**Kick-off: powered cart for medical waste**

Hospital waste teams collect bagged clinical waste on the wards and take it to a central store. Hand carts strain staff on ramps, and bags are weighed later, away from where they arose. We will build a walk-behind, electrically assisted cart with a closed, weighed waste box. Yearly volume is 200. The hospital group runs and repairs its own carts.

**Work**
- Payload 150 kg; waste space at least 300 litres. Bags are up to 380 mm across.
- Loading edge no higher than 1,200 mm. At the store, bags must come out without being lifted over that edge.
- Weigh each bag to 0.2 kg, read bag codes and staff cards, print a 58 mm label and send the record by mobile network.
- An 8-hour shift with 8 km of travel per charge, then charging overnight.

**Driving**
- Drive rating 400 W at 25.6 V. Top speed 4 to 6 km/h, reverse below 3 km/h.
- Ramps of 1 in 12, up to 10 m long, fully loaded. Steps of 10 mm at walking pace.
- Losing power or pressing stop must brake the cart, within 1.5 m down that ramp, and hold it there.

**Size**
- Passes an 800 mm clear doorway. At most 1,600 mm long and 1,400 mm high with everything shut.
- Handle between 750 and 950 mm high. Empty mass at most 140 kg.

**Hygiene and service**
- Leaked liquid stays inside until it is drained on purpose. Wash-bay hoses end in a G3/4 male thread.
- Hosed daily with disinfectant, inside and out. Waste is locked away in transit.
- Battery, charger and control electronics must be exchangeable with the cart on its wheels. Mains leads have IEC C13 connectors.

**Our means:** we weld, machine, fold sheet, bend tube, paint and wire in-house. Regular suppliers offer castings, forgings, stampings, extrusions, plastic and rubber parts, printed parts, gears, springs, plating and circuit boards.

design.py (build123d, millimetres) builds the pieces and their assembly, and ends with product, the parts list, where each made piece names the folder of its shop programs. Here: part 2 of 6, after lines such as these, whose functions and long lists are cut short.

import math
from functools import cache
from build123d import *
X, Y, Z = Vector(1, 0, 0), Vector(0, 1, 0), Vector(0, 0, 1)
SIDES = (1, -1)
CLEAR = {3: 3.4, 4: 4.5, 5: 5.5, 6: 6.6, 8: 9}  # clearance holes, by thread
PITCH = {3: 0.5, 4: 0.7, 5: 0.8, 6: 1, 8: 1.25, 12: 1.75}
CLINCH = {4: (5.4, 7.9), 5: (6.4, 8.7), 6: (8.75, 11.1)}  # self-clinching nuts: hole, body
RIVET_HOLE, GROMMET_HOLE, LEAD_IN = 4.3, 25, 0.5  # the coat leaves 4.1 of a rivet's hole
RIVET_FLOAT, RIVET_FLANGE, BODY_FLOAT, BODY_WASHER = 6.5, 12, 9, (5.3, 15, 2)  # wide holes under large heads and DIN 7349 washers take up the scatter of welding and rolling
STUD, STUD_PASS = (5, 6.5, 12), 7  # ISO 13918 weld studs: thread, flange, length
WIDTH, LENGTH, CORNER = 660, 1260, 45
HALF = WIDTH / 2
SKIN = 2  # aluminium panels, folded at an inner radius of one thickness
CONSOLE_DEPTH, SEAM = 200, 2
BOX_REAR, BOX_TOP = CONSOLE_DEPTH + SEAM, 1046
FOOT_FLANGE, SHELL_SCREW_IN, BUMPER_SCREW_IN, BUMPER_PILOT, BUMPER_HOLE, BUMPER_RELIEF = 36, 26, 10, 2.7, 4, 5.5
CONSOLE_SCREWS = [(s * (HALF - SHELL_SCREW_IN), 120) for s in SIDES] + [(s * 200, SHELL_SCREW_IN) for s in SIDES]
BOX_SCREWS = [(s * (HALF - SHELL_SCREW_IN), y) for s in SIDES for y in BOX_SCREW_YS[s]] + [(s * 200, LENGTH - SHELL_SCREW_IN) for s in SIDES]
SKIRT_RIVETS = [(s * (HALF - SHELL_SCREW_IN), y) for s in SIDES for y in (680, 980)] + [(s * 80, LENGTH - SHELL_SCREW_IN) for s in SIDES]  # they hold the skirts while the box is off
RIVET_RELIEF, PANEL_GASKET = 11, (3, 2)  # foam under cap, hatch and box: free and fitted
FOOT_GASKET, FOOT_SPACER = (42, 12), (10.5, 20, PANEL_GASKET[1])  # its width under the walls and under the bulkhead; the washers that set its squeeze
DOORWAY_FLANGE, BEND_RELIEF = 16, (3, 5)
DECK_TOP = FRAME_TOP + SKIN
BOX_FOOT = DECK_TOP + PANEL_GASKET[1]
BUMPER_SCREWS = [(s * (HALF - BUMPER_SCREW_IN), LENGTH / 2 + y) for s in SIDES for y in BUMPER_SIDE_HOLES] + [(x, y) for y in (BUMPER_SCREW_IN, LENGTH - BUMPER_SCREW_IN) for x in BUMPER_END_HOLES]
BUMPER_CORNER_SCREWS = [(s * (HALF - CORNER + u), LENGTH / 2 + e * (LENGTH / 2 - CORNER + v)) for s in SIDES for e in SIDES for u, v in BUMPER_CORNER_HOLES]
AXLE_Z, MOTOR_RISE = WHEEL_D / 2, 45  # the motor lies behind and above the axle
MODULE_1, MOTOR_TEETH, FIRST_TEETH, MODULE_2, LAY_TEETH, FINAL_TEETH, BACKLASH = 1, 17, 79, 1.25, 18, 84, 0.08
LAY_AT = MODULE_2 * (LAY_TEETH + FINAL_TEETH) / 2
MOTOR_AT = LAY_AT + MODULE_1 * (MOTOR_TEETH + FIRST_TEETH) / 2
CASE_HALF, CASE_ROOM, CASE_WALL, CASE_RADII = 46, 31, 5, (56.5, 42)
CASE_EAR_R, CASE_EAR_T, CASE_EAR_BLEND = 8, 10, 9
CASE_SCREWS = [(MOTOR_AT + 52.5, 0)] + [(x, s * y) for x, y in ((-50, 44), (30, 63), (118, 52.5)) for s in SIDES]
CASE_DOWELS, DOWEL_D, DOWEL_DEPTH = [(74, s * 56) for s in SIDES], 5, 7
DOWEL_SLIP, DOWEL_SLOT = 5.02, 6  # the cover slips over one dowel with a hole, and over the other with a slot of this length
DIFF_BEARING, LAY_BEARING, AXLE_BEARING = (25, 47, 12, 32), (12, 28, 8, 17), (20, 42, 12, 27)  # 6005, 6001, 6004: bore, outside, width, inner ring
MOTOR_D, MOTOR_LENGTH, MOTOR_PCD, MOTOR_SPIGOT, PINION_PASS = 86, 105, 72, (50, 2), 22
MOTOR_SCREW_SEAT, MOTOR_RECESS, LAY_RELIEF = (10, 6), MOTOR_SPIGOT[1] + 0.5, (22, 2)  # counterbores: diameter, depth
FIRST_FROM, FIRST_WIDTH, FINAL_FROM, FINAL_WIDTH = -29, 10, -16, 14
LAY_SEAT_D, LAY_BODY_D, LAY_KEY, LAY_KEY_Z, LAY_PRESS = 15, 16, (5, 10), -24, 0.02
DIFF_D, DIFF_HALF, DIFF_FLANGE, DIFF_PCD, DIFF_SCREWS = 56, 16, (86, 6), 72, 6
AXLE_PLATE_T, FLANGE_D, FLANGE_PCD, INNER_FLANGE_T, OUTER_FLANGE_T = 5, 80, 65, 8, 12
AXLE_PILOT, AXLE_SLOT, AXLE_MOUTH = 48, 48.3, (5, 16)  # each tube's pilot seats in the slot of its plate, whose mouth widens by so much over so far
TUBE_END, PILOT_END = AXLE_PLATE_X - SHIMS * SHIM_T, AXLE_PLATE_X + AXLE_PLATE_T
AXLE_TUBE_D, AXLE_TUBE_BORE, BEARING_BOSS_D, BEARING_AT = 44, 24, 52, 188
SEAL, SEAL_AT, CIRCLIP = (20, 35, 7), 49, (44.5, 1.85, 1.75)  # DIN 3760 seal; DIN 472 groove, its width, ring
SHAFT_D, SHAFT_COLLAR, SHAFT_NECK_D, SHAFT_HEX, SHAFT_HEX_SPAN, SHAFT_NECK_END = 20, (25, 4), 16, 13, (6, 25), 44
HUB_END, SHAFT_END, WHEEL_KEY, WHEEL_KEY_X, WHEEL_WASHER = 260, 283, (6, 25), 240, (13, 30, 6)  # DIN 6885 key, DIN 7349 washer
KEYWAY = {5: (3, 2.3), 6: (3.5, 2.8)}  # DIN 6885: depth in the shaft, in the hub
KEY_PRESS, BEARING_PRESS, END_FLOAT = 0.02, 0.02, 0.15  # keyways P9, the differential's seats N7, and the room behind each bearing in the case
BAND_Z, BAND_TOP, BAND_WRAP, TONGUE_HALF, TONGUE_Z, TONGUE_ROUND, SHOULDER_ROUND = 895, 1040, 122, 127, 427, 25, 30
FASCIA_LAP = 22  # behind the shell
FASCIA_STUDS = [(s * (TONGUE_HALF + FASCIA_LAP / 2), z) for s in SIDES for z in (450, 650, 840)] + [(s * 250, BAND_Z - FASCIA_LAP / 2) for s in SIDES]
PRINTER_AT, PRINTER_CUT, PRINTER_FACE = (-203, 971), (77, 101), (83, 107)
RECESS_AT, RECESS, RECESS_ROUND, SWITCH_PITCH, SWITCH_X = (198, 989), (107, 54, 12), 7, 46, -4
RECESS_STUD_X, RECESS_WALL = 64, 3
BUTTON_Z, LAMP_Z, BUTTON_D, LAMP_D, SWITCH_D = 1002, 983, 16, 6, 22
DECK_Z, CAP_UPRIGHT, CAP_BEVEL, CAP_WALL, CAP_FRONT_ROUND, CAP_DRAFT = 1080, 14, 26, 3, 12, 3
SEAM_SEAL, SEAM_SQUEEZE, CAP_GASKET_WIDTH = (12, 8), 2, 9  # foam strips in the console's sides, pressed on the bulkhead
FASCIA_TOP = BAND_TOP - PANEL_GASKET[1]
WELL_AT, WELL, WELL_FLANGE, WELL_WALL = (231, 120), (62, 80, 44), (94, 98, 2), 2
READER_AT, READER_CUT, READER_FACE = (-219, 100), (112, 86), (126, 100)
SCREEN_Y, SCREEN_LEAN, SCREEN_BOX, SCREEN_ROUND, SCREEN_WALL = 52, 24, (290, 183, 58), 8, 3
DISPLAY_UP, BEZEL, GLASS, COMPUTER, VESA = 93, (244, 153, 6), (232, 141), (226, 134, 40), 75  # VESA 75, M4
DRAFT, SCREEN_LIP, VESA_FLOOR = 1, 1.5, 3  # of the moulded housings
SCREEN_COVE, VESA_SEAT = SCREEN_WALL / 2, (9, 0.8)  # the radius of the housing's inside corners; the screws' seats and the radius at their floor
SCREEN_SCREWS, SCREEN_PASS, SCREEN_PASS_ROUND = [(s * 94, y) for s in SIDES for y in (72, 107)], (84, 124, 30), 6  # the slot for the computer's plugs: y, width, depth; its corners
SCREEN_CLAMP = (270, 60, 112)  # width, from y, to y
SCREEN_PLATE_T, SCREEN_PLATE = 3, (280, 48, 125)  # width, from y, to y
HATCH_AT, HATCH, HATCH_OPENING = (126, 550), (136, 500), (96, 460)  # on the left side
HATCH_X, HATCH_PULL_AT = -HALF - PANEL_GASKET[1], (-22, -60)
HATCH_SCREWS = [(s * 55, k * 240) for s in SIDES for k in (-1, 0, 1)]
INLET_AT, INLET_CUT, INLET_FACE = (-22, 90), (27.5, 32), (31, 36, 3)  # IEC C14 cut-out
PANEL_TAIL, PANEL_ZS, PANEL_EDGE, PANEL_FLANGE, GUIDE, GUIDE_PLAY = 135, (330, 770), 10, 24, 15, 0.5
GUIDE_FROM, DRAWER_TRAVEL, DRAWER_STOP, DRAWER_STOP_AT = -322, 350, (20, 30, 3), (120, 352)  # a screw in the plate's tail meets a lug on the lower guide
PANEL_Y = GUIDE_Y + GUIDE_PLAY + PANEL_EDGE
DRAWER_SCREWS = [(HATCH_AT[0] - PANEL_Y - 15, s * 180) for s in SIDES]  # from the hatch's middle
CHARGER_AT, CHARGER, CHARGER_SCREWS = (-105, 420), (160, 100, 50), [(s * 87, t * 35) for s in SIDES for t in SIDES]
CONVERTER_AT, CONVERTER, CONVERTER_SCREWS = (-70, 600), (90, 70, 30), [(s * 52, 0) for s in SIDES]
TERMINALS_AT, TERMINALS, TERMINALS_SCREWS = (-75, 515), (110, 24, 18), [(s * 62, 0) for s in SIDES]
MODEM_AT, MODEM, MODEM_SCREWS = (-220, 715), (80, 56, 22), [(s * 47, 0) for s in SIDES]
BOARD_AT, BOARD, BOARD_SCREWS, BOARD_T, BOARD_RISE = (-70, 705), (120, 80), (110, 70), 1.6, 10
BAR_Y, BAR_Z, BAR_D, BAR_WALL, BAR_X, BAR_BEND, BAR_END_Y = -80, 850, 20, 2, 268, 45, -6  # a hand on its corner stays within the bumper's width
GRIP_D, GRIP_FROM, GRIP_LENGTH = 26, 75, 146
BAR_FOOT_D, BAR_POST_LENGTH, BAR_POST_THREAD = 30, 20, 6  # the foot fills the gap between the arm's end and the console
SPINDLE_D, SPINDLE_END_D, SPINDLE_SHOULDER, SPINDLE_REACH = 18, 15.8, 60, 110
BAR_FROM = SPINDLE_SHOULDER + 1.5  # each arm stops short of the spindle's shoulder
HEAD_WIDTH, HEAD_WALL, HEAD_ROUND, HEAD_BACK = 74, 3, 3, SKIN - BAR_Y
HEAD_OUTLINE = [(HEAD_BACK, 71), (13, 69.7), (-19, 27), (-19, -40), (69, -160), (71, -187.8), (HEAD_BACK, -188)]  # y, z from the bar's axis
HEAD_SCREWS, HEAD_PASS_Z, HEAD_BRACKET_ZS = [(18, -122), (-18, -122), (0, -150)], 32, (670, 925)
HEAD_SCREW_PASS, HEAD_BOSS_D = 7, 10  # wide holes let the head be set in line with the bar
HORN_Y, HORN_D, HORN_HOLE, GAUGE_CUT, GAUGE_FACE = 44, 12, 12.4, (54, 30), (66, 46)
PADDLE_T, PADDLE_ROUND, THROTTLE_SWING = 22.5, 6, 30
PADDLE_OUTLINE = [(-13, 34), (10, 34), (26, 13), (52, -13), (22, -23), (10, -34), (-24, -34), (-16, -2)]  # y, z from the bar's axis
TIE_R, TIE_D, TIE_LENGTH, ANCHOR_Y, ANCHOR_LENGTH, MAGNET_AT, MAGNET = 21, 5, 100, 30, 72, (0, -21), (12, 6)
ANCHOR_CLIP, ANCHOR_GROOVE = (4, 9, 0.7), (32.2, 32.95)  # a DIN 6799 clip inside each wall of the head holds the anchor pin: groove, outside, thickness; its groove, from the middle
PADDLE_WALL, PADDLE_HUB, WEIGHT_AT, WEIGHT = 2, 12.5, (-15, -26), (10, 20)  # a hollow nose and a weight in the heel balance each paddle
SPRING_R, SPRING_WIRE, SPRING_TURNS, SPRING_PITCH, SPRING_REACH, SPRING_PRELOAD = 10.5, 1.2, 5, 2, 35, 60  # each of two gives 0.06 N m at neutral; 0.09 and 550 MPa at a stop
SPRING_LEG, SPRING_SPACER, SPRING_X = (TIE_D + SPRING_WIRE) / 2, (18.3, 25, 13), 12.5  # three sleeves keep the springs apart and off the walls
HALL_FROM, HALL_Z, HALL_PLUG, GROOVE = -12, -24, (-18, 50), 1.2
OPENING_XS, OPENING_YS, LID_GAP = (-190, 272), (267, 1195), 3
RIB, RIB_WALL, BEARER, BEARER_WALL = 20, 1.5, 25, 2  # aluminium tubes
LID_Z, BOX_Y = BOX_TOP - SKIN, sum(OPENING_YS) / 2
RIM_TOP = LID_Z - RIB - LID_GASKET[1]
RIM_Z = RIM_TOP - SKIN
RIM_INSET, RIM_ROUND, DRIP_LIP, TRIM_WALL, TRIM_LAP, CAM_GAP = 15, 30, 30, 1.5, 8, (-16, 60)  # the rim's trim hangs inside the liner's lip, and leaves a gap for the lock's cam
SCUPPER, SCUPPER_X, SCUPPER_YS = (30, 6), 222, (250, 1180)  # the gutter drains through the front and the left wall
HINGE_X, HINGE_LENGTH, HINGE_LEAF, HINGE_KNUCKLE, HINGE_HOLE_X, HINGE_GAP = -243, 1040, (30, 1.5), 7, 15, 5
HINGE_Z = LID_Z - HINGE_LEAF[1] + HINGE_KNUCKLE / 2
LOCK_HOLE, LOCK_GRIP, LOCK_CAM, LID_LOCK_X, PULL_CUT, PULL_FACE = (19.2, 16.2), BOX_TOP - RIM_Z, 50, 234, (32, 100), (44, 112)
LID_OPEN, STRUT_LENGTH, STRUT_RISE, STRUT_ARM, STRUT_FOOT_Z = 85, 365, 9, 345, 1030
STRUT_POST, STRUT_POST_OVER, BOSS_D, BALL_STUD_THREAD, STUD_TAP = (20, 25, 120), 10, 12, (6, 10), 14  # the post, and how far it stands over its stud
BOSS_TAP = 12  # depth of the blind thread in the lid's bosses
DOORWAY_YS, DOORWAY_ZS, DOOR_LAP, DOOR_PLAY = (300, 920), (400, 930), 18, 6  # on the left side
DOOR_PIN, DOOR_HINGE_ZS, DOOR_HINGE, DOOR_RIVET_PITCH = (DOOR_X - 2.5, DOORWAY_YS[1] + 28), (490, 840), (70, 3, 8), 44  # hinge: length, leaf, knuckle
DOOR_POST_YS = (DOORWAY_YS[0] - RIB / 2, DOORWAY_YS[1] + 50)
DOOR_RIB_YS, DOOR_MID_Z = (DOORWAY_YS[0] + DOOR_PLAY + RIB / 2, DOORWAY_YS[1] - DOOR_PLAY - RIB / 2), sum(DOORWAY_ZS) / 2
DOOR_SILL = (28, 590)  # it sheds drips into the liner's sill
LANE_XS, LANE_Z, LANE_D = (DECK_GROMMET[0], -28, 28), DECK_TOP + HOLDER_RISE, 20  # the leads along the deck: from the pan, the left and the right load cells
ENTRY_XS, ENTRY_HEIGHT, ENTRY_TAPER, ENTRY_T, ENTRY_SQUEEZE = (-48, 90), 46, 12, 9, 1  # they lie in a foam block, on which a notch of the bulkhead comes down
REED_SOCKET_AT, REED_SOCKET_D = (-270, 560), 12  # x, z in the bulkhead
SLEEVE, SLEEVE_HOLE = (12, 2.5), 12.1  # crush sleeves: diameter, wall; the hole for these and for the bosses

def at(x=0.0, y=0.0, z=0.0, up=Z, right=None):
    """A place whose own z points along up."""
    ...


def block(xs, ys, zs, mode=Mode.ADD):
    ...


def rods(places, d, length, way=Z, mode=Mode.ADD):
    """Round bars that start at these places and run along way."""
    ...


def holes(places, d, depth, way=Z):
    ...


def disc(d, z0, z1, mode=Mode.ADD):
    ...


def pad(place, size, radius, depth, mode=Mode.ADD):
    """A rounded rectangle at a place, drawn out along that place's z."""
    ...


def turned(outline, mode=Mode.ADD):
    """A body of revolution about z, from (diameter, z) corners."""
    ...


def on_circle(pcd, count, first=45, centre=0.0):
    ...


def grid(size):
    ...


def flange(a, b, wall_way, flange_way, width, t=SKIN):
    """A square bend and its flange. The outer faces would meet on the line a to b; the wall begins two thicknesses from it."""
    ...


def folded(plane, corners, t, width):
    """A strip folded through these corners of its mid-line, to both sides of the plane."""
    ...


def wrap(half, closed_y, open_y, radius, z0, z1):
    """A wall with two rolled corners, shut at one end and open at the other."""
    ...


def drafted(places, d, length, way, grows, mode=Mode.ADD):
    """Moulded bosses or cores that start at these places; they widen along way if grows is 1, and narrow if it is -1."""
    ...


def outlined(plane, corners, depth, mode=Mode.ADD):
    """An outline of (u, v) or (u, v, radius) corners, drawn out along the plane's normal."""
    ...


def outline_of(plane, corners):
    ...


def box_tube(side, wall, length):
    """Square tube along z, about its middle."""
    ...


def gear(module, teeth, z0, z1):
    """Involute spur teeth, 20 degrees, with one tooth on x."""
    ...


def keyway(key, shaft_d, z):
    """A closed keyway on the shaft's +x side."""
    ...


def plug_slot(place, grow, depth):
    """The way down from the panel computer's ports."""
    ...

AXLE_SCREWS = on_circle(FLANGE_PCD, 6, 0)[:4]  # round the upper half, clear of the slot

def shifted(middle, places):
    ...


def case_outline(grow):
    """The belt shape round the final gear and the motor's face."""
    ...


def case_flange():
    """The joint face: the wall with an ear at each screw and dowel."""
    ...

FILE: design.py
def case_half(ear_hole):
    """The joint face lies on z = 0, and the half rises from it. The layshaft's seat is H7: its bearings come pressed on the shaft, and slide in."""
    with BuildPart() as half:
        extrude(case_flange(), amount=CASE_EAR_T, dir=Z)
        extrude(case_outline(CASE_WALL), amount=CASE_HALF, dir=Z)
        extrude(case_outline(0), amount=CASE_ROOM, dir=Z, mode=Mode.SUBTRACT)
        disc(DIFF_BEARING[1] - BEARING_PRESS, 0, CASE_HALF, Mode.SUBTRACT)
        holes([(LAY_AT, 0, CASE_ROOM)], LAY_BEARING[1], LAY_BEARING[2] + END_FLOAT)
        holes([(LAY_AT, 0, CASE_ROOM)], LAY_RELIEF[0], LAY_BEARING[2] + END_FLOAT + LAY_RELIEF[1])
        mouths = ((DIFF_BEARING[1], CASE_HALF), (LAY_BEARING[1], CASE_ROOM))
        chamfer([e for e in half.edges().filter_by(GeomType.CIRCLE) if (round(2 * e.radius), round(e.center().Z)) in mouths], LEAD_IN)
        holes([(x, y, 0) for x, y in CASE_SCREWS], ear_hole, CASE_EAR_T)
        holes([(x, y, CASE_ROOM) for x, y in on_circle(FLANGE_PCD, 4)], 6, CASE_HALF - CASE_ROOM)
    return half.part


def make_gear_case():
    with BuildPart() as case:
        add(case_half(5))
        holes([(x, y, 0) for x, y in CASE_DOWELS], DOWEL_D, CASE_EAR_T)
        holes([(MOTOR_AT, 0, CASE_ROOM)], PINION_PASS, CASE_HALF)
        holes([(MOTOR_AT, 0, CASE_HALF)], MOTOR_SPIGOT[0], MOTOR_RECESS, -Z)
        chamfer(case.edges().filter_by(GeomType.CIRCLE).filter_by(lambda e: round(2 * e.radius) == MOTOR_SPIGOT[0]).sort_by(Axis.Z)[-1], LEAD_IN)
        screws = [(x, y, CASE_ROOM) for x, y in on_circle(MOTOR_PCD, 4, centre=MOTOR_AT)]
        holes(screws, CLEAR[5], CASE_HALF)
        holes(screws, *MOTOR_SCREW_SEAT)
    return case.part


def make_gear_case_cover():
    """The slot points at the dowel's hole, so it clocks the cover and takes up the scatter of their distance."""
    with BuildPart() as cover:
        add(case_half(CLEAR[5]))
        holes([(*CASE_DOWELS[0], 0)], DOWEL_SLIP, CASE_EAR_T)
        with BuildSketch(Plane(at(*CASE_DOWELS[1]))):
            SlotOverall(DOWEL_SLOT, DOWEL_SLIP, rotation=90)
        extrude(amount=CASE_EAR_T, mode=Mode.SUBTRACT)
    return cover.part


TUBE_START = CASE_ROOM + DIFF_BEARING[2] + END_FLOAT  # the spigot holds the differential's bearing
CIRCLIP_AT = BEARING_AT + AXLE_BEARING[2]
AXLE_TUBE_OUTSIDE = [(DIFF_BEARING[1] - 1.06, TUBE_START), (DIFF_BEARING[1] - 0.06, TUBE_START + LEAD_IN), (DIFF_BEARING[1] - 0.06, CASE_HALF), (FLANGE_D, CASE_HALF), (FLANGE_D, CASE_HALF + INNER_FLANGE_T),
                     (AXLE_TUBE_D, CASE_HALF + INNER_FLANGE_T), (AXLE_TUBE_D, BEARING_AT - 16), (BEARING_BOSS_D, BEARING_AT - 8), (BEARING_BOSS_D, TUBE_END - OUTER_FLANGE_T), (FLANGE_D, TUBE_END - OUTER_FLANGE_T), (FLANGE_D, TUBE_END)]
AXLE_TUBE_PILOT = [(AXLE_PILOT - 2 * LEAD_IN, PILOT_END), (AXLE_PILOT, PILOT_END - LEAD_IN), (AXLE_PILOT, TUBE_END)]
AXLE_TUBE_SEAT = [(AXLE_BEARING[1] + 1, PILOT_END), (AXLE_BEARING[1], PILOT_END - LEAD_IN), (AXLE_BEARING[1], BEARING_AT), (AXLE_BEARING[1] - 6, BEARING_AT), (AXLE_BEARING[1] - 6, BEARING_AT - 6), (AXLE_TUBE_BORE, BEARING_AT - 6)]
AXLE_TUBE_SEAL_SEAT = [(SEAL[1] + 2, TUBE_START), (SEAL[1], TUBE_START + 2), (SEAL[1], SEAL_AT + SEAL[2]), (AXLE_TUBE_BORE, SEAL_AT + SEAL[2])]


AXLE_TUBE_BOLTS = on_circle(FLANGE_PCD, 4, 45 - MOTOR_RISE)  # the gear case's pattern, in the upright tube


def make_axle_tube():
    """z counts from the middle of the axle, and y points up."""
    with BuildPart() as tube:
        turned(AXLE_TUBE_OUTSIDE + AXLE_TUBE_PILOT[::-1] + AXLE_TUBE_SEAT + AXLE_TUBE_SEAL_SEAT[::-1])
        disc(CIRCLIP[0], CIRCLIP_AT, CIRCLIP_AT + CIRCLIP[1], Mode.SUBTRACT)
        holes([(x, y, CASE_HALF) for x, y in AXLE_TUBE_BOLTS], CLEAR[6], INNER_FLANGE_T)
        holes([(x, y, TUBE_END) for x, y in AXLE_SCREWS], 6, OUTER_FLANGE_T, -Z)
    return tube.part


HALF_SHAFT_INNER = [(SHAFT_HEX - 1, SHAFT_HEX_SPAN[0]), (SHAFT_NECK_D, SHAFT_HEX_SPAN[0] + 2), (SHAFT_NECK_D, SHAFT_NECK_END), (SHAFT_D, SHAFT_NECK_END + 4), (SHAFT_D, BEARING_AT - SHAFT_COLLAR[1]), (SHAFT_COLLAR[0], BEARING_AT - SHAFT_COLLAR[1])]
HALF_SHAFT_OUTER = [(10, SHAFT_END), (12, SHAFT_END - 1), (12, HUB_END - 1), (SHAFT_D - 1.03, HUB_END - 1), (SHAFT_D - 0.03, HUB_END - 1 - LEAD_IN), (SHAFT_D - 0.03, CIRCLIP_AT + 1), (SHAFT_D, CIRCLIP_AT), (SHAFT_D, BEARING_AT), (SHAFT_COLLAR[0], BEARING_AT)]


def make_half_shaft():
    """A hexagon drives it from the side gear; a key drives the wheel, which an M12 locknut draws against bearing and collar."""
    with BuildPart() as shaft:
        turned([(0, SHAFT_HEX_SPAN[0])] + HALF_SHAFT_INNER + HALF_SHAFT_OUTER[::-1] + [(0, SHAFT_END)])
        with BuildSketch(Plane.XY.offset(SHAFT_HEX_SPAN[0])):
            Circle(SHAFT_D / 2)
            RegularPolygon(SHAFT_HEX / 2, 6, major_radius=False, mode=Mode.SUBTRACT)
        extrude(amount=SHAFT_HEX_SPAN[1] - SHAFT_HEX_SPAN[0], mode=Mode.SUBTRACT)
        keyway(WHEEL_KEY, SHAFT_D, WHEEL_KEY_X)
    return shaft.part


LAY_END, LAY_TEETH_SPAN = CASE_ROOM + LAY_BEARING[2], (FIRST_FROM + FIRST_WIDTH, FINAL_FROM + FINAL_WIDTH + 2)
LAY_TIP_D = MODULE_2 * (LAY_TEETH + 2)
LAYSHAFT_WHEEL_END = [(LAY_BEARING[0] - 1, -LAY_END), (LAY_BEARING[0], LEAD_IN - LAY_END), (LAY_BEARING[0], -CASE_ROOM), (LAY_SEAT_D - 1, -CASE_ROOM), (LAY_SEAT_D + LAY_PRESS, LEAD_IN - CASE_ROOM), (LAY_SEAT_D + LAY_PRESS, LAY_TEETH_SPAN[0])]
LAYSHAFT_FREE_END = [(LAY_BEARING[0] - 1, LAY_END), (LAY_BEARING[0], LAY_END - LEAD_IN), (LAY_BEARING[0], CASE_ROOM), (LAY_BODY_D, CASE_ROOM), (LAY_BODY_D, LAY_TEETH_SPAN[1])]


def make_layshaft():
    with BuildPart() as shaft:
        turned([(0, -LAY_END)] + LAYSHAFT_WHEEL_END + LAYSHAFT_FREE_END[::-1] + [(0, LAY_END)])
        gear(MODULE_2, LAY_TEETH, *LAY_TEETH_SPAN)
        keyway(LAY_KEY, LAY_SEAT_D, LAY_KEY_Z)
    return shaft.part


def bored(d, width):
    """A bore with a lead-in at each end, as (diameter, z) corners."""
    return [(d + 2 * LEAD_IN, width), (d, width - LEAD_IN), (d, LEAD_IN), (d + 2 * LEAD_IN, 0)]


def make_first_gear():
    with BuildPart() as wheel:
        gear(MODULE_1, FIRST_TEETH, 0, FIRST_WIDTH)
        turned([(0, FIRST_WIDTH)] + bored(LAY_SEAT_D, FIRST_WIDTH) + [(0, 0)], Mode.SUBTRACT)
        block((0, LAY_SEAT_D / 2 + KEYWAY[LAY_KEY[0]][1]), (-LAY_KEY[0] / 2, LAY_KEY[0] / 2), (0, FIRST_WIDTH), Mode.SUBTRACT)
    return wheel.part


def make_final_gear():
    with BuildPart() as wheel:
        gear(MODULE_2, FINAL_TEETH, 0, FINAL_WIDTH)
        turned([(0, FINAL_WIDTH)] + bored(DIFF_D, FINAL_WIDTH) + [(0, 0)], Mode.SUBTRACT)
        holes([(x, y, 0) for x, y in on_circle(DIFF_PCD, DIFF_SCREWS, 0)], 6, FINAL_WIDTH)
    return wheel.part


# ---------------------------------------------------------------- console

def foot_holes(screws, bumper_screws, z):
    holes([(x, y, z) for x, y in screws], CLINCH[5][0], SKIN)
    holes([(x, y, z) for x, y in bumper_screws], BUMPER_RELIEF, SKIN)


def make_console_shell():
    half = [(WIDTH, BOX_TOP), (WIDTH, BAND_Z), (TONGUE_HALF, BAND_Z, SHOULDER_ROUND), (TONGUE_HALF, TONGUE_Z, TONGUE_ROUND)]
    straight = HALF - CORNER - 5
    with BuildPart() as shell:
        wrap(HALF, 0, CONSOLE_DEPTH, CORNER, DECK_TOP + 2 * SKIN, BAND_TOP)
        outlined(Plane.XZ.offset(-BAND_WRAP), half + [(-c[0], *c[1:]) for c in half[::-1]], BAND_WRAP + 1, Mode.SUBTRACT)
        flange((-straight, 0, DECK_TOP), (straight, 0, DECK_TOP), Z, Y, FOOT_FLANGE)
        for s in SIDES:
            flange((s * HALF, CORNER + 5, DECK_TOP), (s * HALF, CONSOLE_DEPTH, DECK_TOP), Z, X * -s, FOOT_FLANGE)
            holes([(s * BAR_X, 0, BAR_Z)], CLEAR[BAR_POST_THREAD], SKIN, Y)
        foot_holes(CONSOLE_SCREWS, [p for p in BUMPER_SCREWS if p[1] < CONSOLE_DEPTH], DECK_TOP)
        pad(at(-HALF, *HATCH_AT, X), HATCH_OPENING, 8, SKIN, Mode.SUBTRACT)
        holes([(-HALF, y, z) for y, z in shifted(HATCH_AT, HATCH_SCREWS)], CLINCH[4][0], SKIN, X)
    return shell.part


def make_fascia():
    """The dark T lies behind the shell's opening, on studs."""
    band, tongue, foot = BAND_Z - FASCIA_LAP, TONGUE_HALF + FASCIA_LAP, TONGUE_Z - FASCIA_LAP
    through = lambda places, d: holes([(x, SKIN, z) for x, z in places], d, SKIN, Y)
    with BuildPart() as fascia:
        wrap(HALF - SKIN, SKIN, BAND_WRAP + 15, CORNER - SKIN, band, FASCIA_TOP)
        outlined(Plane.XZ.offset(-2 * SKIN), [(tongue, band), (tongue, foot, 10), (-tongue, foot, 10), (-tongue, band)], SKIN)
        pad(at(PRINTER_AT[0], 2 * SKIN, PRINTER_AT[1], -Y), PRINTER_CUT, 1, SKIN, Mode.SUBTRACT)
        pad(at(RECESS_AT[0], 2 * SKIN, RECESS_AT[1], -Y), RECESS, RECESS_ROUND, SKIN, Mode.SUBTRACT)
        through([(0, BUTTON_Z)], BUTTON_D + 0.2)
        through([(0, LAMP_Z)], LAMP_D + 0.2)
        through(FASCIA_STUDS, STUD_PASS)
        through([(x, BAR_Z + z) for x, z in HEAD_SCREWS], HEAD_SCREW_PASS)
        through([(0, BAR_Z + HEAD_PASS_Z)], GROMMET_HOLE)
    return fascia.part


def make_switch_recess():
    """Lies against the back of the fascia at z = 0, and sinks away from the operator."""
    depth = RECESS[2] - SKIN
    with BuildPart() as recess:
        pad(at(), (2 * RECESS_STUD_X + 14, RECESS[1] + 12), 6, -RECESS_WALL)
        pad(at(), (RECESS[0] + 2 * RECESS_WALL, RECESS[1] + 2 * RECESS_WALL), RECESS_ROUND + RECESS_WALL, -depth - RECESS_WALL)
        pad(at(), RECESS, RECESS_ROUND, -depth, Mode.SUBTRACT)
        holes([(SWITCH_X + s * SWITCH_PITCH / 2, 0, 0) for s in SIDES], SWITCH_D + 0.4, RECESS[2] + RECESS_WALL, -Z)
        holes([(s * RECESS_STUD_X, 0, 0) for s in SIDES], STUD_PASS, RECESS_WALL, -Z)
    return recess.part


def cap_body(wall, below=0.0):
    """The cap's outside, or with a wall the room under it. The rim lies on z = 0."""
    draft, mitre = math.tan(math.radians(CAP_DRAFT)), math.tan(math.radians(22.5)) * wall
    knee, top = CAP_UPRIGHT - mitre, DECK_Z - BAND_TOP - wall
    levels = [(-below, wall - below * draft), (knee, wall + knee * draft), (top, CAP_UPRIGHT * draft + CAP_BEVEL + mitre)]
    sections = []
    for z, inset in levels:
        x, y0, y1 = HALF - SKIN - inset, SKIN + inset, CONSOLE_DEPTH - inset
        rear, front = CORNER - SKIN - inset, CAP_FRONT_ROUND - (0.75 if z < top else 0.35) * wall
        sections.append(outline_of(Plane.XY.offset(z), [(-x, y0, rear), (x, y0, rear), (x, y1, front), (-x, y1, front)]))
    with BuildPart() as body:
        loft(sections, ruled=True)
        if not wall:
            fillet(body.faces().sort_by(Axis.Z)[-1].edges(), CAP_WALL)
    return body.part


WELL_CUT = (WELL[0] + 2 * WELL_WALL + 1, WELL[1] + 2 * WELL_WALL + 1)


def make_console_cap():
    top = DECK_Z - BAND_TOP
    with BuildPart() as cap:
        add(cap_body(0))
        add(cap_body(CAP_WALL, 1), mode=Mode.SUBTRACT)
        holes([(x, y, top) for x, y in SCREEN_SCREWS], CLEAR[5], CAP_WALL, -Z)
        plug_slot(at(0, SCREEN_PASS[0], top), 0, -CAP_WALL)
        pad(at(*WELL_AT, top), WELL_CUT, 24.5, -CAP_WALL, Mode.SUBTRACT)
        pad(at(*READER_AT, top), READER_CUT, 4, -CAP_WALL, Mode.SUBTRACT)
    return cap.part


def make_cap_gasket():
    """Foam, drawn free. It is stuck under the cap's rim, lies on the fascia, and presses on the console's sides and on the bulkhead."""
    x, front, width = HALF - SKIN, BOX_REAR + 1, CAP_GASKET_WIDTH
    ring = lambda inset, y, radius: [(inset - x, SKIN + inset, CORNER - SKIN - inset), (x - inset, SKIN + inset, CORNER - SKIN - inset), (x - inset, y, radius), (inset - x, y, radius)]
    with BuildPart() as gasket:
        outlined(Plane.XY, ring(0, front, 1), PANEL_GASKET[0])
        outlined(Plane.XY, ring(width, CONSOLE_DEPTH - width, CAP_FRONT_ROUND), PANEL_GASKET[0], Mode.SUBTRACT)
    return gasket.part


SEAM_SEAL_ZS = (DECK_TOP + 2 * SKIN, BAND_TOP - PANEL_GASKET[0])


def make_seam_seal():
    """Foam, drawn free."""
    with BuildPart() as strip:
        pad(at(), (SEAM_SEAL[0], SEAM_SEAL_ZS[1] - SEAM_SEAL_ZS[0]), 1, SEAM_SEAL[1])
    return strip.part


def make_scanner_well():
    with BuildPart() as well:
        pad(at(), WELL_FLANGE, 14, WELL_FLANGE[2])
        pad(at(), (WELL[0] + 2 * WELL_WALL, WELL[1] + 2 * WELL_WALL), 22 + WELL_WALL, -WELL[2] - WELL_WALL)
        pad(at(z=-WELL[2]), WELL, 22, WELL[2] + WELL_FLANGE[2], Mode.SUBTRACT)
    return well.part


SCREEN_FACE = Rot(90 - SCREEN_LEAN, 0, 0)  # the housing's own frame: y runs up its face, z toward the operator
SCREEN_FOOT = Plane(SCREEN_FACE.inverse())  # the console's deck in that frame
SCREEN_HOLES = [SCREEN_FOOT.from_local_coords((x, y - SCREEN_Y, 0)) for x, y in SCREEN_SCREWS]


def screen_solid(wall, depth=SCREEN_BOX[2]):
    """The housing's outside, or with a wall the room in it."""
    width, height, sunk = *SCREEN_BOX[:2], 40
    with BuildPart() as body:
        with BuildSketch(Plane(at(0, (height - sunk) / 2))):
            RectangleRounded(width - 2 * wall, height + sunk - 2 * wall, SCREEN_ROUND - wall)
        extrude(amount=depth - wall, dir=-Z, taper=DRAFT)
        if depth > SCREEN_ROUND:
            fillet(body.faces().sort_by(Axis.Z)[0].edges(), 5 - wall)
        split(bisect_by=SCREEN_FOOT.offset(wall))
        if wall == SCREEN_WALL:  # the cove round the foot
            fillet([e for e in body.faces().filter_by(SCREEN_FOOT)[0].edges() if e.center().Z < -wall], SCREEN_COVE)
        if depth > SCREEN_ROUND:  # sunk seats of the computer's screws, rounded where they meet the back inside, and their floor outside
            drafted([(u, DISPLAY_UP + v, -COMPUTER[2] - VESA_FLOOR + wall) for u, v in grid((VESA, VESA))], VESA_SEAT[0] + 2 * wall, depth, -Z, 1, Mode.SUBTRACT)
            floors, roots = body.edges(Select.LAST).filter_by(GeomType.CIRCLE).filter_by(lambda e: e.is_closed).group_by(Axis.Z)[::-1]
            fillet(roots if wall else floors, SCREEN_COVE if wall else VESA_SEAT[1])
    return body.part


def screen_moulding():
    """A tray that is open toward the operator, with a rebate for the bezel."""
    with BuildPart() as tray:
        add(screen_solid(0))
        add([screen_solid(SCREEN_WALL), screen_solid(SCREEN_LIP, SKIN + SCREEN_LIP)], mode=Mode.SUBTRACT)
        holes([(u, DISPLAY_UP + v, -COMPUTER[2]) for u, v in grid((VESA, VESA))], CLEAR[4], VESA_FLOOR, -Z)
    return tray.part


def make_screen_housing():
    """The screws' holes and the plugs' slot are cut square through its foot."""
    with BuildPart() as housing:
        add(screen_moulding())
        plug_slot(SCREEN_FOOT.location * at(0, SCREEN_PASS[0] - SCREEN_Y), 0, SCREEN_WALL)
        holes(SCREEN_HOLES, CLEAR[5], SCREEN_WALL, SCREEN_FOOT.z_dir)
    return housing.part


def make_screen_bezel():
    """Lies in the housing's rebate, under the panel computer's flange."""
    inset, foot = SCREEN_LIP + 0.25, 3
    x, top = SCREEN_BOX[0] / 2 - inset, SCREEN_BOX[1] - inset
    with BuildPart() as bezel:
        outlined(Plane.XY, [(-x, foot, 1), (x, foot, 1), (x, top, SCREEN_ROUND - inset), (-x, top, SCREEN_ROUND - inset)], SKIN)
        pad(at(0, DISPLAY_UP), (COMPUTER[0] + 0.5, COMPUTER[1] + 0.5), 3, SKIN, Mode.SUBTRACT)
    return bezel.part


def make_screen_clamp():
    """Holds the housing's foot down from wall to wall."""
    width, y0, y1 = SCREEN_CLAMP
    with BuildPart() as clamp:
        pad(at(0, (y0 + y1) / 2), (width, y1 - y0), 4, SCREEN_PLATE_T)
        holes([(x, y, 0) for x, y in SCREEN_SCREWS], CLEAR[5], SCREEN_PLATE_T)
        plug_slot(at(0, SCREEN_PASS[0]), 2, SCREEN_PLATE_T)
    return clamp.part


def make_hatch():
    """It has no vents: the 25 W that charger and converter lose leave through the console's 1.3 m2 of aluminium."""
    with BuildPart() as hatch:
        pad(at(), HATCH, 10, SKIN)
        holes([(u, v, 0) for u, v in HATCH_SCREWS + DRAWER_SCREWS], CLEAR[4], SKIN)
        pad(at(*INLET_AT), INLET_CUT, 1, SKIN, Mode.SUBTRACT)
        pad(at(*HATCH_PULL_AT), PULL_CUT, 3, SKIN, Mode.SUBTRACT)
    return hatch.part


def make_hatch_gasket():
    """Foam, drawn free."""
    with BuildPart() as gasket:
        pad(at(), HATCH, 10, PANEL_GASKET[0])
        pad(at(), HATCH_OPENING, 8, PANEL_GASKET[0], Mode.SUBTRACT)
        holes([(u, v, 0) for u, v in HATCH_SCREWS], CLEAR[4], PANEL_GASKET[0])
    return gasket.part

EQUIPMENT_SCREWS = shifted(CHARGER_AT, CHARGER_SCREWS) + shifted(CONVERTER_AT, CONVERTER_SCREWS) + shifted(TERMINALS_AT, TERMINALS_SCREWS) + shifted(MODEM_AT, MODEM_SCREWS)


def make_equipment_plate():
    """Its long edges are folded back and run in the guides; its left end is folded forward and screwed to the hatch."""
    (z0, z1), front = PANEL_ZS, PANEL_Y + SKIN
    through = lambda places, d: holes([(x, PANEL_Y, z) for x, z in places], d, SKIN, Y)
    with BuildPart() as plate:
        block((HATCH_X + 2 * SKIN, PANEL_TAIL), (PANEL_Y, front), (z0 + 2 * SKIN, z1 - 2 * SKIN))
        for z, way in ((z0, Z), (z1, -Z)):
            flange((HATCH_X + 5 * SKIN, front, z), (PANEL_TAIL, front, z), way, -Y, PANEL_EDGE)
        flange((HATCH_X, PANEL_Y, z0 + 5 * SKIN), (HATCH_X, PANEL_Y, z1 - 5 * SKIN), X, Y, PANEL_FLANGE)
        holes([(HATCH_X, HATCH_AT[0] - u, HATCH_AT[1] + v) for u, v in DRAWER_SCREWS], CLINCH[4][0], SKIN, X)
        through(EQUIPMENT_SCREWS, CLINCH[4][0])
        through([DRAWER_STOP_AT], CLINCH[5][0])
        through(shifted(BOARD_AT, grid(BOARD_SCREWS)), 4.2)
    return plate.part


def make_control_board():
    with BuildPart() as board:
        pad(at(), BOARD, 3, BOARD_T)
        holes([(u, v, 0) for u, v in grid(BOARD_SCREWS)], 3.2, BOARD_T)
    return board.part


# ---------------------------------------------------------------- handlebar and throttle; their origin is the middle of the bar

def make_bar_arm():
    """The right arm; turned over, it is the left one."""
    with BuildPart() as arm:
        with BuildLine() as path:
            FilletPolyline((BAR_FROM, 0), (BAR_X, 0), (BAR_X, BAR_END_Y - BAR_Y), radius=BAR_BEND)
        with BuildSketch(Plane.YZ.offset(BAR_FROM)):
            Circle(BAR_D / 2)
            Circle(BAR_D / 2 - BAR_WALL, mode=Mode.SUBTRACT)
        sweep(path=path.line)
    return arm.part


def make_bar_post():
    """Welded into the arm's end; its foot, z = 0, bears on the console's face."""
    t, spigot = -BAR_END_Y, BAR_D - 2 * BAR_WALL - 0.2
    with BuildPart() as post:
        turned([(0, 0), (BAR_FOOT_D, 0), (BAR_FOOT_D, t - LEAD_IN), (BAR_FOOT_D - 2 * LEAD_IN, t), (spigot, t), (spigot, BAR_POST_LENGTH - LEAD_IN), (spigot - 2 * LEAD_IN, BAR_POST_LENGTH), (0, BAR_POST_LENGTH)])
        disc(BAR_POST_THREAD, 0, BAR_POST_LENGTH, Mode.SUBTRACT)
    return post.part


SPINDLE_END = [(SPINDLE_END_D - 2, SPINDLE_REACH), (SPINDLE_END_D, SPINDLE_REACH - 1), (SPINDLE_END_D, SPINDLE_SHOULDER), (SPINDLE_D - 0.6, SPINDLE_SHOULDER), (SPINDLE_D, SPINDLE_SHOULDER - 0.3)]


def make_bar_spindle():
    """The paddles' axle. It is bonded into the right arm, and slides into the left one."""
    with BuildPart() as spindle:
        turned([(0, SPINDLE_REACH)] + SPINDLE_END + [(d, -z) for d, z in SPINDLE_END[::-1]] + [(0, -SPINDLE_REACH)])
    return spindle.part


def make_grip():
    with BuildPart() as grip:
        disc(GRIP_D, 0, GRIP_LENGTH)
        disc(BAR_D, 0, GRIP_LENGTH, Mode.SUBTRACT)
    return grip.part


GAUGE_SLOPE = Vector(0, *HEAD_OUTLINE[1]) - Vector(0, *HEAD_OUTLINE[2])
GAUGE_PLACE = at(*(Vector(0, *HEAD_OUTLINE[2]) + GAUGE_SLOPE / 2), up=X.cross(GAUGE_SLOPE))


HORN_SLOPE = Vector(0, *HEAD_OUTLINE[0]) - Vector(0, *HEAD_OUTLINE[1])
HORN_PLACE = at(*(Vector(0, *HEAD_OUTLINE[1]) + HORN_SLOPE * (HORN_Y - HEAD_OUTLINE[1][0]) / HORN_SLOPE.Y), up=X.cross(HORN_SLOPE))


def head_plan(wall, y0, y1=HEAD_BACK):
    """Seen from above, between two depths: the sides close in toward the operator by their draft."""
    half = lambda y: HEAD_WIDTH / 2 - wall - (HEAD_BACK - y) * math.tan(math.radians(DRAFT))
    return [(half(y0), y0), (half(y1), y1), (-half(y1), y1), (-half(y0), y0)]


def head_solid(wall):
    """The head's outside, or with a wall the room in it."""
    ends = [Vector(a) + (Vector(a) - Vector(b)).normalized() * 20 for a, b in (HEAD_OUTLINE[:2], HEAD_OUTLINE[:-3:-1])]
    with BuildSketch(Plane.YZ) as side:
        Polygon(ends[0], *HEAD_OUTLINE[1:-1], ends[1], align=None)
        if wall:
            offset(amount=-wall, kind=Kind.INTERSECTION)
        fillet([v for v in side.vertices() if v.X < HEAD_BACK], 2 * HEAD_ROUND - wall)
    with BuildPart() as body:
        extrude(side.sketch, amount=HEAD_WIDTH, dir=X, both=True)
        outlined(Plane.XY.offset(-200), head_plan(wall, -30, HEAD_BACK + 10), 300, Mode.INTERSECT)
        fillet([e for f in body.faces().filter_by(lambda f: abs(f.normal_at().X) > 0.9) for e in f.edges() if e.center().Y < HEAD_BACK], max(HEAD_ROUND - wall, 1))
        split(bisect_by=Plane.XZ.offset(-HEAD_BACK))
    return body.part


def head_side_holes():
    """The holes of the spindle and the anchor pin, and the arc slot whose ends stop the paddles."""
    play = 0.3
    swing, r = THROTTLE_SWING - math.degrees(play / TIE_R), TIE_D / 2 + play
    with BuildSketch(Plane.YZ) as openings:
        Circle(TIE_R + r)
        Circle(TIE_R - r, mode=Mode.SUBTRACT)
        Polygon((0, 0), *[(2 * TIE_R, s * 2 * TIE_R * math.tan(math.radians(swing))) for s in (-1, 1)], align=None, mode=Mode.INTERSECT)
        with PolarLocations(TIE_R, 2, -swing, 4 * swing):
            Circle(r)
        Circle(SPINDLE_D / 2 + 0.15)
        with Locations((ANCHOR_Y, 0)):
            Circle(TIE_D / 2 + 0.05)
    return openings.sketch


def make_throttle_head():
    """A moulding that is open toward the fascia, which shuts the board into its grooves."""
    bosses = [(x, HEAD_BACK, z) for x, z in HEAD_SCREWS]
    with BuildPart() as room:
        add(head_solid(HEAD_WALL))
        drafted(bosses, HEAD_BOSS_D, 60, -Y, 1, Mode.SUBTRACT)
    with BuildPart() as cores:
        rods(bosses, 6, 8.5, -Y)  # heat-set inserts
        drafted(bosses, 5.6, 60, -Y, -1)
        add(head_solid(HEAD_WALL), mode=Mode.INTERSECT)
    with BuildPart() as grooves:
        y, z, height = HALL_FROM - 0.15, HALL_Z + BOARD_T / 2, BOARD_T + 0.3
        mouth = height / 2 + (HEAD_BACK - y) * math.tan(math.radians(DRAFT))
        outlined(Plane.YZ.offset(-HEAD_WIDTH), [(y, z - height / 2), (HEAD_BACK, z - mouth), (HEAD_BACK, z + mouth), (y, z + height / 2)], 2 * HEAD_WIDTH)
        outlined(Plane.XY.offset(-50), head_plan(HEAD_WALL - GROOVE, y - 1), 100, Mode.INTERSECT)
    with BuildPart() as head:
        add(head_solid(0))
        add([room.part, cores.part, grooves.part], mode=Mode.SUBTRACT)
        extrude(head_side_holes(), amount=HEAD_WIDTH, both=True, mode=Mode.SUBTRACT)
        with BuildSketch(Plane.XZ.offset(-20)):  # the gauge's window
            with Locations((0, GAUGE_PLACE.position.Z - 1)):
                RectangleRounded(GAUGE_CUT[0] + 0.6, GAUGE_CUT[1] - 2.5, 1)
        extrude(amount=40, taper=DRAFT, mode=Mode.SUBTRACT)
        holes([HORN_PLACE.position + Z], HORN_HOLE, HEAD_WALL + 2, -Z)
    return head.part


def paddle_outline():
    return outline_of(Plane.XY, [(*c, PADDLE_ROUND if k in (0, 1, 3, 5, 6) else 4 * PADDLE_ROUND) for k, c in enumerate(PADDLE_OUTLINE)])


def make_right_paddle():
    """Its inner face lies on x = 0. The nose is hollowed from that side, round the hub and the tie pin's boss."""
    outline = paddle_outline()
    with BuildSketch(Plane.YZ) as hollow:
        add(outline)
        offset(amount=-PADDLE_WALL)
        with Locations((PADDLE_HUB - PADDLE_WALL, 0)):
            Rectangle(HEAD_WIDTH, HEAD_WIDTH, align=(Align.MIN, Align.CENTER), mode=Mode.INTERSECT)
        Circle(PADDLE_HUB, mode=Mode.SUBTRACT)
        SlotCenterToCenter(2 * TIE_R, TIE_D + 2 * PADDLE_WALL, mode=Mode.SUBTRACT)
    with BuildPart() as paddle:
        extrude(Plane.YZ * outline, amount=PADDLE_T, dir=X)
        fillet(paddle.faces().sort_by(Axis.X)[-1].edges(), 3)
        extrude(hollow.sketch, amount=PADDLE_T - PADDLE_WALL, dir=X, mode=Mode.SUBTRACT)
        holes([(0, 0, 0)], SPINDLE_D + 0.5, PADDLE_T, X)
        holes([(0, TIE_R, 0)], TIE_D + 0.1, (TIE_LENGTH - HEAD_WIDTH) / 2, X)
        holes([(0, *MAGNET_AT)], MAGNET[0] + 0.2, MAGNET[1], X)
        holes([(0, *WEIGHT_AT)], WEIGHT[0] + 0.2, WEIGHT[1], X)
    return paddle.part


def make_left_paddle():
    with BuildPart() as paddle:
        add(mirror(make_right_paddle(), Plane.YZ, mode=Mode.PRIVATE))
    return paddle.part


ANCHOR_END = [(TIE_D - 2 * LEAD_IN, ANCHOR_LENGTH / 2), (TIE_D, ANCHOR_LENGTH / 2 - LEAD_IN)]


def make_anchor_pin():
    """It goes through both walls of the head, and has a groove for a clip inside each."""
    end = ANCHOR_END + [(TIE_D, ANCHOR_GROOVE[1]), (ANCHOR_CLIP[0], ANCHOR_GROOVE[1]), (ANCHOR_CLIP[0], ANCHOR_GROOVE[0]), (TIE_D, ANCHOR_GROOVE[0])]
    with BuildPart() as pin:
        turned([(0, ANCHOR_LENGTH / 2)] + end + [(d, -z) for d, z in end[::-1]] + [(0, -ANCHOR_LENGTH / 2)])
    return pin.part


def make_centring_spring():
    """Coiled round the spindle. Its crossed legs pinch the tie pin and the anchor pin together, so the paddles return to neutral under preload; either of the two does so alone."""
    half, root, ring = SPRING_TURNS * SPRING_PITCH / 2, SPRING_R + SPRING_LEG, SPRING_WIRE + 0.1
    with BuildPart() as spring:
        rods([(-half - ring / 2, 0, 0)], 2 * SPRING_R + ring, 2 * half + ring, X)
        holes([(-half - ring / 2, 0, 0)], 2 * SPRING_R - ring, 2 * half + ring, X)
        for s in SIDES:
            with BuildLine(Plane.YZ.offset(s * half)) as leg:
                Line((SPRING_REACH, s * SPRING_LEG), (root, s * SPRING_LEG))
                CenterArc((root, 0), SPRING_LEG, s * 90, s * 90)
            with BuildSketch(Plane(origin=(s * half, SPRING_REACH, s * SPRING_LEG), z_dir=Y)):
                Circle(SPRING_WIRE / 2)
            sweep(path=leg.line)
    return spring.part


def make_throttle_board():
    """Its edges follow the grooves in the head."""
    with BuildPart() as board:
        outlined(Plane.XY, [(*corner, 0.5) for corner in head_plan(HEAD_WALL - GROOVE + 0.15, HALL_FROM, HEAD_BACK - 0.15)], BOARD_T)
    return board.part


# ---------------------------------------------------------------- box, lid and door

DOORWAY = (DOORWAY_YS[1] - DOORWAY_YS[0], DOORWAY_ZS[1] - DOORWAY_ZS[0])
DOORWAY_Y = sum(DOORWAY_YS) / 2
DOOR_RIVET_ZS = [z + s * DOOR_RIVET_PITCH / 2 for z in DOOR_HINGE_ZS for s in SIDES]
OPENING, OPENING_X = (OPENING_XS[1] - OPENING_XS[0], OPENING_YS[1] - OPENING_YS[0]), sum(OPENING_XS) / 2
BULKHEAD_FLANGE = 22
STRUT_Y = LENGTH - SKIN - STRUT_POST[1] - STRUT_RISE - BOX_Y  # each gas spring lies in the gutter, between a post and an end rib of the lid; from the middle of the box
LID_END_Y = STRUT_Y - STRUT_RISE - RIB / 2
LID_FRAME = (OPENING[0], 2 * LID_END_Y - RIB)
RIM_OPENING = [side - 2 * RIM_INSET for side in OPENING]


BOX_BUMPER_SCREWS = [(x, y) for x, y in BUMPER_SCREWS if y > BOX_REAR]


def make_box_shell():
    """It stands on its gasket all round: on three foot flanges, and between them on its own edge. The left flange is narrow along the doorway,
    so that the box lifts off past the liner's sill. The reliefs beside the flanges are filled by the weld."""
    straight, rear, front = HALF - CORNER - 5, BOX_REAR + BULKHEAD_FLANGE + 4, LENGTH - CORNER - 5
    feet = [(Vector(-straight, LENGTH, BOX_FOOT), Vector(straight, LENGTH, BOX_FOOT), -Y)] + [(Vector(s * HALF, rear, BOX_FOOT), Vector(s * HALF, front, BOX_FOOT), X * -s) for s in SIDES]
    with BuildPart() as shell:
        wrap(HALF, LENGTH, BOX_REAR, CORNER, BOX_FOOT, BOX_TOP)
        for a, b, way in feet:
            (gap, depth), length = BEND_RELIEF, (b - a).length
            side = [(-gap, 0), (-gap, depth), (0, depth), (0, 2 * SKIN), (length, 2 * SKIN), (length, depth), (length + gap, depth), (length + gap, 0)]
            wall = Plane(origin=a, x_dir=b - a, z_dir=(b - a).cross(Z))
            extrude(outline_of(wall, side), amount=SKIN, dir=way, mode=Mode.SUBTRACT)
            flange(a, b, Z, way, FOOT_FLANGE)
        block((DOORWAY_FLANGE - HALF, FOOT_FLANGE - HALF), DOORWAY_YS, (BOX_FOOT, BOX_FOOT + SKIN), Mode.SUBTRACT)
        foot_holes(BOX_SCREWS, BOX_BUMPER_SCREWS, BOX_FOOT)
        holes([(x, y, BOX_FOOT) for x, y in SKIRT_RIVETS], RIVET_RELIEF, SKIN)
        pad(at(-HALF, DOORWAY_Y, DOOR_MID_Z, X), DOORWAY, 10, SKIN, Mode.SUBTRACT)
        holes([(-HALF, DOOR_POST_YS[1], z) for z in DOOR_RIVET_ZS], RIVET_HOLE, SKIN, X)
        z = RIM_TOP + SCUPPER[1] / 2
        for place in [at(s * SCUPPER_X, LENGTH, z, -Y) for s in SIDES] + [at(-HALF, y, z, X) for y in SCUPPER_YS]:
            pad(place, SCUPPER, 2, SKIN, Mode.SUBTRACT)
    return shell.part


def make_foot_gasket():
    """Foam, drawn free. It is stuck on the deck, under the box's walls and the bulkhead, and butts against the cable entry."""
    (side, rear), t = FOOT_GASKET, PANEL_GASKET[0]
    ring = lambda inset, y, back, front: [(inset - HALF, y, back), (HALF - inset, y, back), (HALF - inset, LENGTH - inset, front), (inset - HALF, LENGTH - inset, front)]
    through = lambda places, d: holes([(x, y, 0) for x, y in places], d, t)
    with BuildPart() as gasket:
        outlined(Plane.XY, ring(0, CONSOLE_DEPTH, 1, CORNER), t)
        outlined(Plane.XY, ring(side, CONSOLE_DEPTH + rear, rear, rear), t, Mode.SUBTRACT)
        block((ENTRY_XS[0] - ENTRY_TAPER, ENTRY_XS[1] + ENTRY_TAPER), (CONSOLE_DEPTH, CONSOLE_DEPTH + rear), (0, t), Mode.SUBTRACT)
        through(BOX_SCREWS, FOOT_SPACER[1] + 0.5)
        through(SKIRT_RIVETS, RIVET_FLOAT)
        through(BOX_BUMPER_SCREWS + [(x, y) for x, y in BUMPER_CORNER_SCREWS if y > BOX_REAR], BUMPER_HOLE)
    return gasket.part


def make_door_sill():
    with BuildPart() as sill:
        pad(at(), DOOR_SILL, 2, SKIN)
    return sill.part


def entry_outline(grow):
    """The bulkhead's notch, as x and z."""
    (x0, x1), top = ENTRY_XS, DECK_TOP + ENTRY_HEIGHT + grow
    return [(x0 - grow - ENTRY_TAPER, DECK_TOP), (x1 + grow + ENTRY_TAPER, DECK_TOP), (x1 + grow, top, 6 + grow), (x0 - grow, top, 6 + grow)]


def make_cable_entry():
    """Foam, drawn free. It is slit with a knife down to each hole, so that the leads are laid in with their plugs on."""
    with BuildPart() as entry:
        outlined(Plane.XY, entry_outline(ENTRY_SQUEEZE), ENTRY_T)
        holes([(x, LANE_Z, 0) for x in LANE_XS], LANE_D, ENTRY_T)
    return entry.part


def make_bulkhead():
    half, y = HALF - 1.5 * SKIN, BOX_REAR + SKIN / 2
    with BuildPart() as wall:
        folded(Plane.XY.offset((BOX_FOOT + BOX_TOP) / 2), [(-half, BOX_REAR + BULKHEAD_FLANGE), (-half, y), (half, y), (half, BOX_REAR + BULKHEAD_FLANGE)], SKIN, BOX_TOP - BOX_FOOT)
        outlined(Plane.XZ.offset(-BOX_REAR - SKIN), entry_outline(0), SKIN, Mode.SUBTRACT)
        holes([(REED_SOCKET_AT[0], BOX_REAR, REED_SOCKET_AT[1])], REED_SOCKET_D + 0.2, SKIN, Y)
    return wall.part


def make_rim():
    """The gutter round the loading opening. It is welded tight to the walls, and round the two posts that rise through it outside the gasket."""
    half, rear, front = HALF - SKIN, BOX_REAR + SKIN, LENGTH - SKIN
    with BuildPart() as rim:
        outlined(Plane.XY, [(-half, rear), (half, rear), (half, front, CORNER - SKIN), (-half, front, CORNER - SKIN)], SKIN)
        pad(at(OPENING_X, BOX_Y), RIM_OPENING, RIM_ROUND, SKIN, Mode.SUBTRACT)
        for s in SIDES:
            block((s * half, s * (half - 2 * SKIN)), (rear, rear + BULKHEAD_FLANGE), (0, SKIN), Mode.SUBTRACT)
            with Locations(at(STRUT_FOOT.X, BOX_Y + s * STRUT_POST_Y)):
                Box(*STRUT_POST, mode=Mode.SUBTRACT)
    return rim.part


DOOR_POST_FOOT = DECK_TOP + 12


def rib(length, rivets=()):
    """Aluminium tube; rivets go into its -x wall."""
    with BuildPart() as tube:
        box_tube(RIB, RIB_WALL, length)
        if rivets:
            holes([(-RIB / 2, 0, z) for z in rivets], RIVET_HOLE, RIB_WALL, X)
    return tube.part


def make_lock_post():
    return rib(RIM_Z - DOOR_POST_FOOT)


def make_hinge_post():
    return rib(RIM_Z - DOOR_POST_FOOT, [z - (RIM_Z + DOOR_POST_FOOT) / 2 for z in DOOR_RIVET_ZS])


def make_door_lock_stile():
    return rib(DOORWAY[1] - 2 * DOOR_PLAY)


def make_door_hinge_stile():
    return rib(DOORWAY[1] - 2 * DOOR_PLAY, [z - DOOR_MID_Z for z in DOOR_RIVET_ZS])


def make_door_rail():
    return rib(DOOR_RIB_YS[1] - DOOR_RIB_YS[0] - RIB)


def make_lid_side_rib():
    return rib(LID_FRAME[1])


def make_lid_cross_rib():
    return rib(OPENING[0])


def make_lid_end_rib():
    """Carries a gas spring's ball stud in a boss, let into its -x wall."""
    with BuildPart() as tube:
        box_tube(RIB, RIB_WALL, OPENING[0] + 2 * RIB)
        holes([(-RIB / 2, 0, HINGE_X + STRUT_ARM - OPENING_X)], SLEEVE_HOLE, RIB_WALL, X)
    return tube.part


# The gas springs: their heads swing with the lid, and they are fully out when it is open, where they give 17 N m against its weight's 1.3.
# Shut, they lie almost level and give 3.7 N m against its 12, so that it stays down.
STRUT_HEAD = Vector(HINGE_X + STRUT_ARM, 0, LID_Z - RIB / 2)
LID_PIN = Vector(HINGE_X, 0, HINGE_Z)
STRUT_OPEN = LID_PIN + (STRUT_HEAD - LID_PIN).rotate(Axis.Y, -LID_OPEN)
STRUT_FOOT = Vector(STRUT_OPEN.X + math.sqrt(STRUT_LENGTH ** 2 - (STRUT_OPEN.Z - STRUT_FOOT_Z) ** 2), 0, STRUT_FOOT_Z)
STRUT_SHUT = (STRUT_HEAD - STRUT_FOOT).length
STRUT_POST_Y = STRUT_Y + STRUT_RISE + STRUT_POST[1] / 2
HINGE_BAR_LENGTH = LENGTH - BOX_REAR - 2 * SKIN - 1


def make_strut_post():
    """Flat bar, welded along an end wall and through the rim; a ball stud goes into its -y face at z = 0."""
    width, depth, length = STRUT_POST
    with BuildPart() as post:
        block((-width / 2, width / 2), (-depth / 2, depth / 2), (STRUT_POST_OVER - length, STRUT_POST_OVER))
        holes([(0, -depth / 2, 0)], BALL_STUD_THREAD[0], STUD_TAP, Y)
        holes([(0, -depth / 2, 0)], BALL_STUD_THREAD[0] - PITCH[6], STUD_TAP + 2 * PITCH[6], Y)
    return post.part


def make_lid_boss():
    """Tapped blind for a ball stud, and welded into an end rib with its shut end against the far wall."""
    with BuildPart() as boss:
        disc(BOSS_D, 0, RIB - RIB_WALL)
        chamfer(boss.edges().filter_by(GeomType.CIRCLE), LEAD_IN)
        disc(BALL_STUD_THREAD[0], 0, BOSS_TAP, Mode.SUBTRACT)
        disc(BALL_STUD_THREAD[0] - PITCH[6], 0, BOSS_TAP + 2 * PITCH[6], Mode.SUBTRACT)
    return boss.part
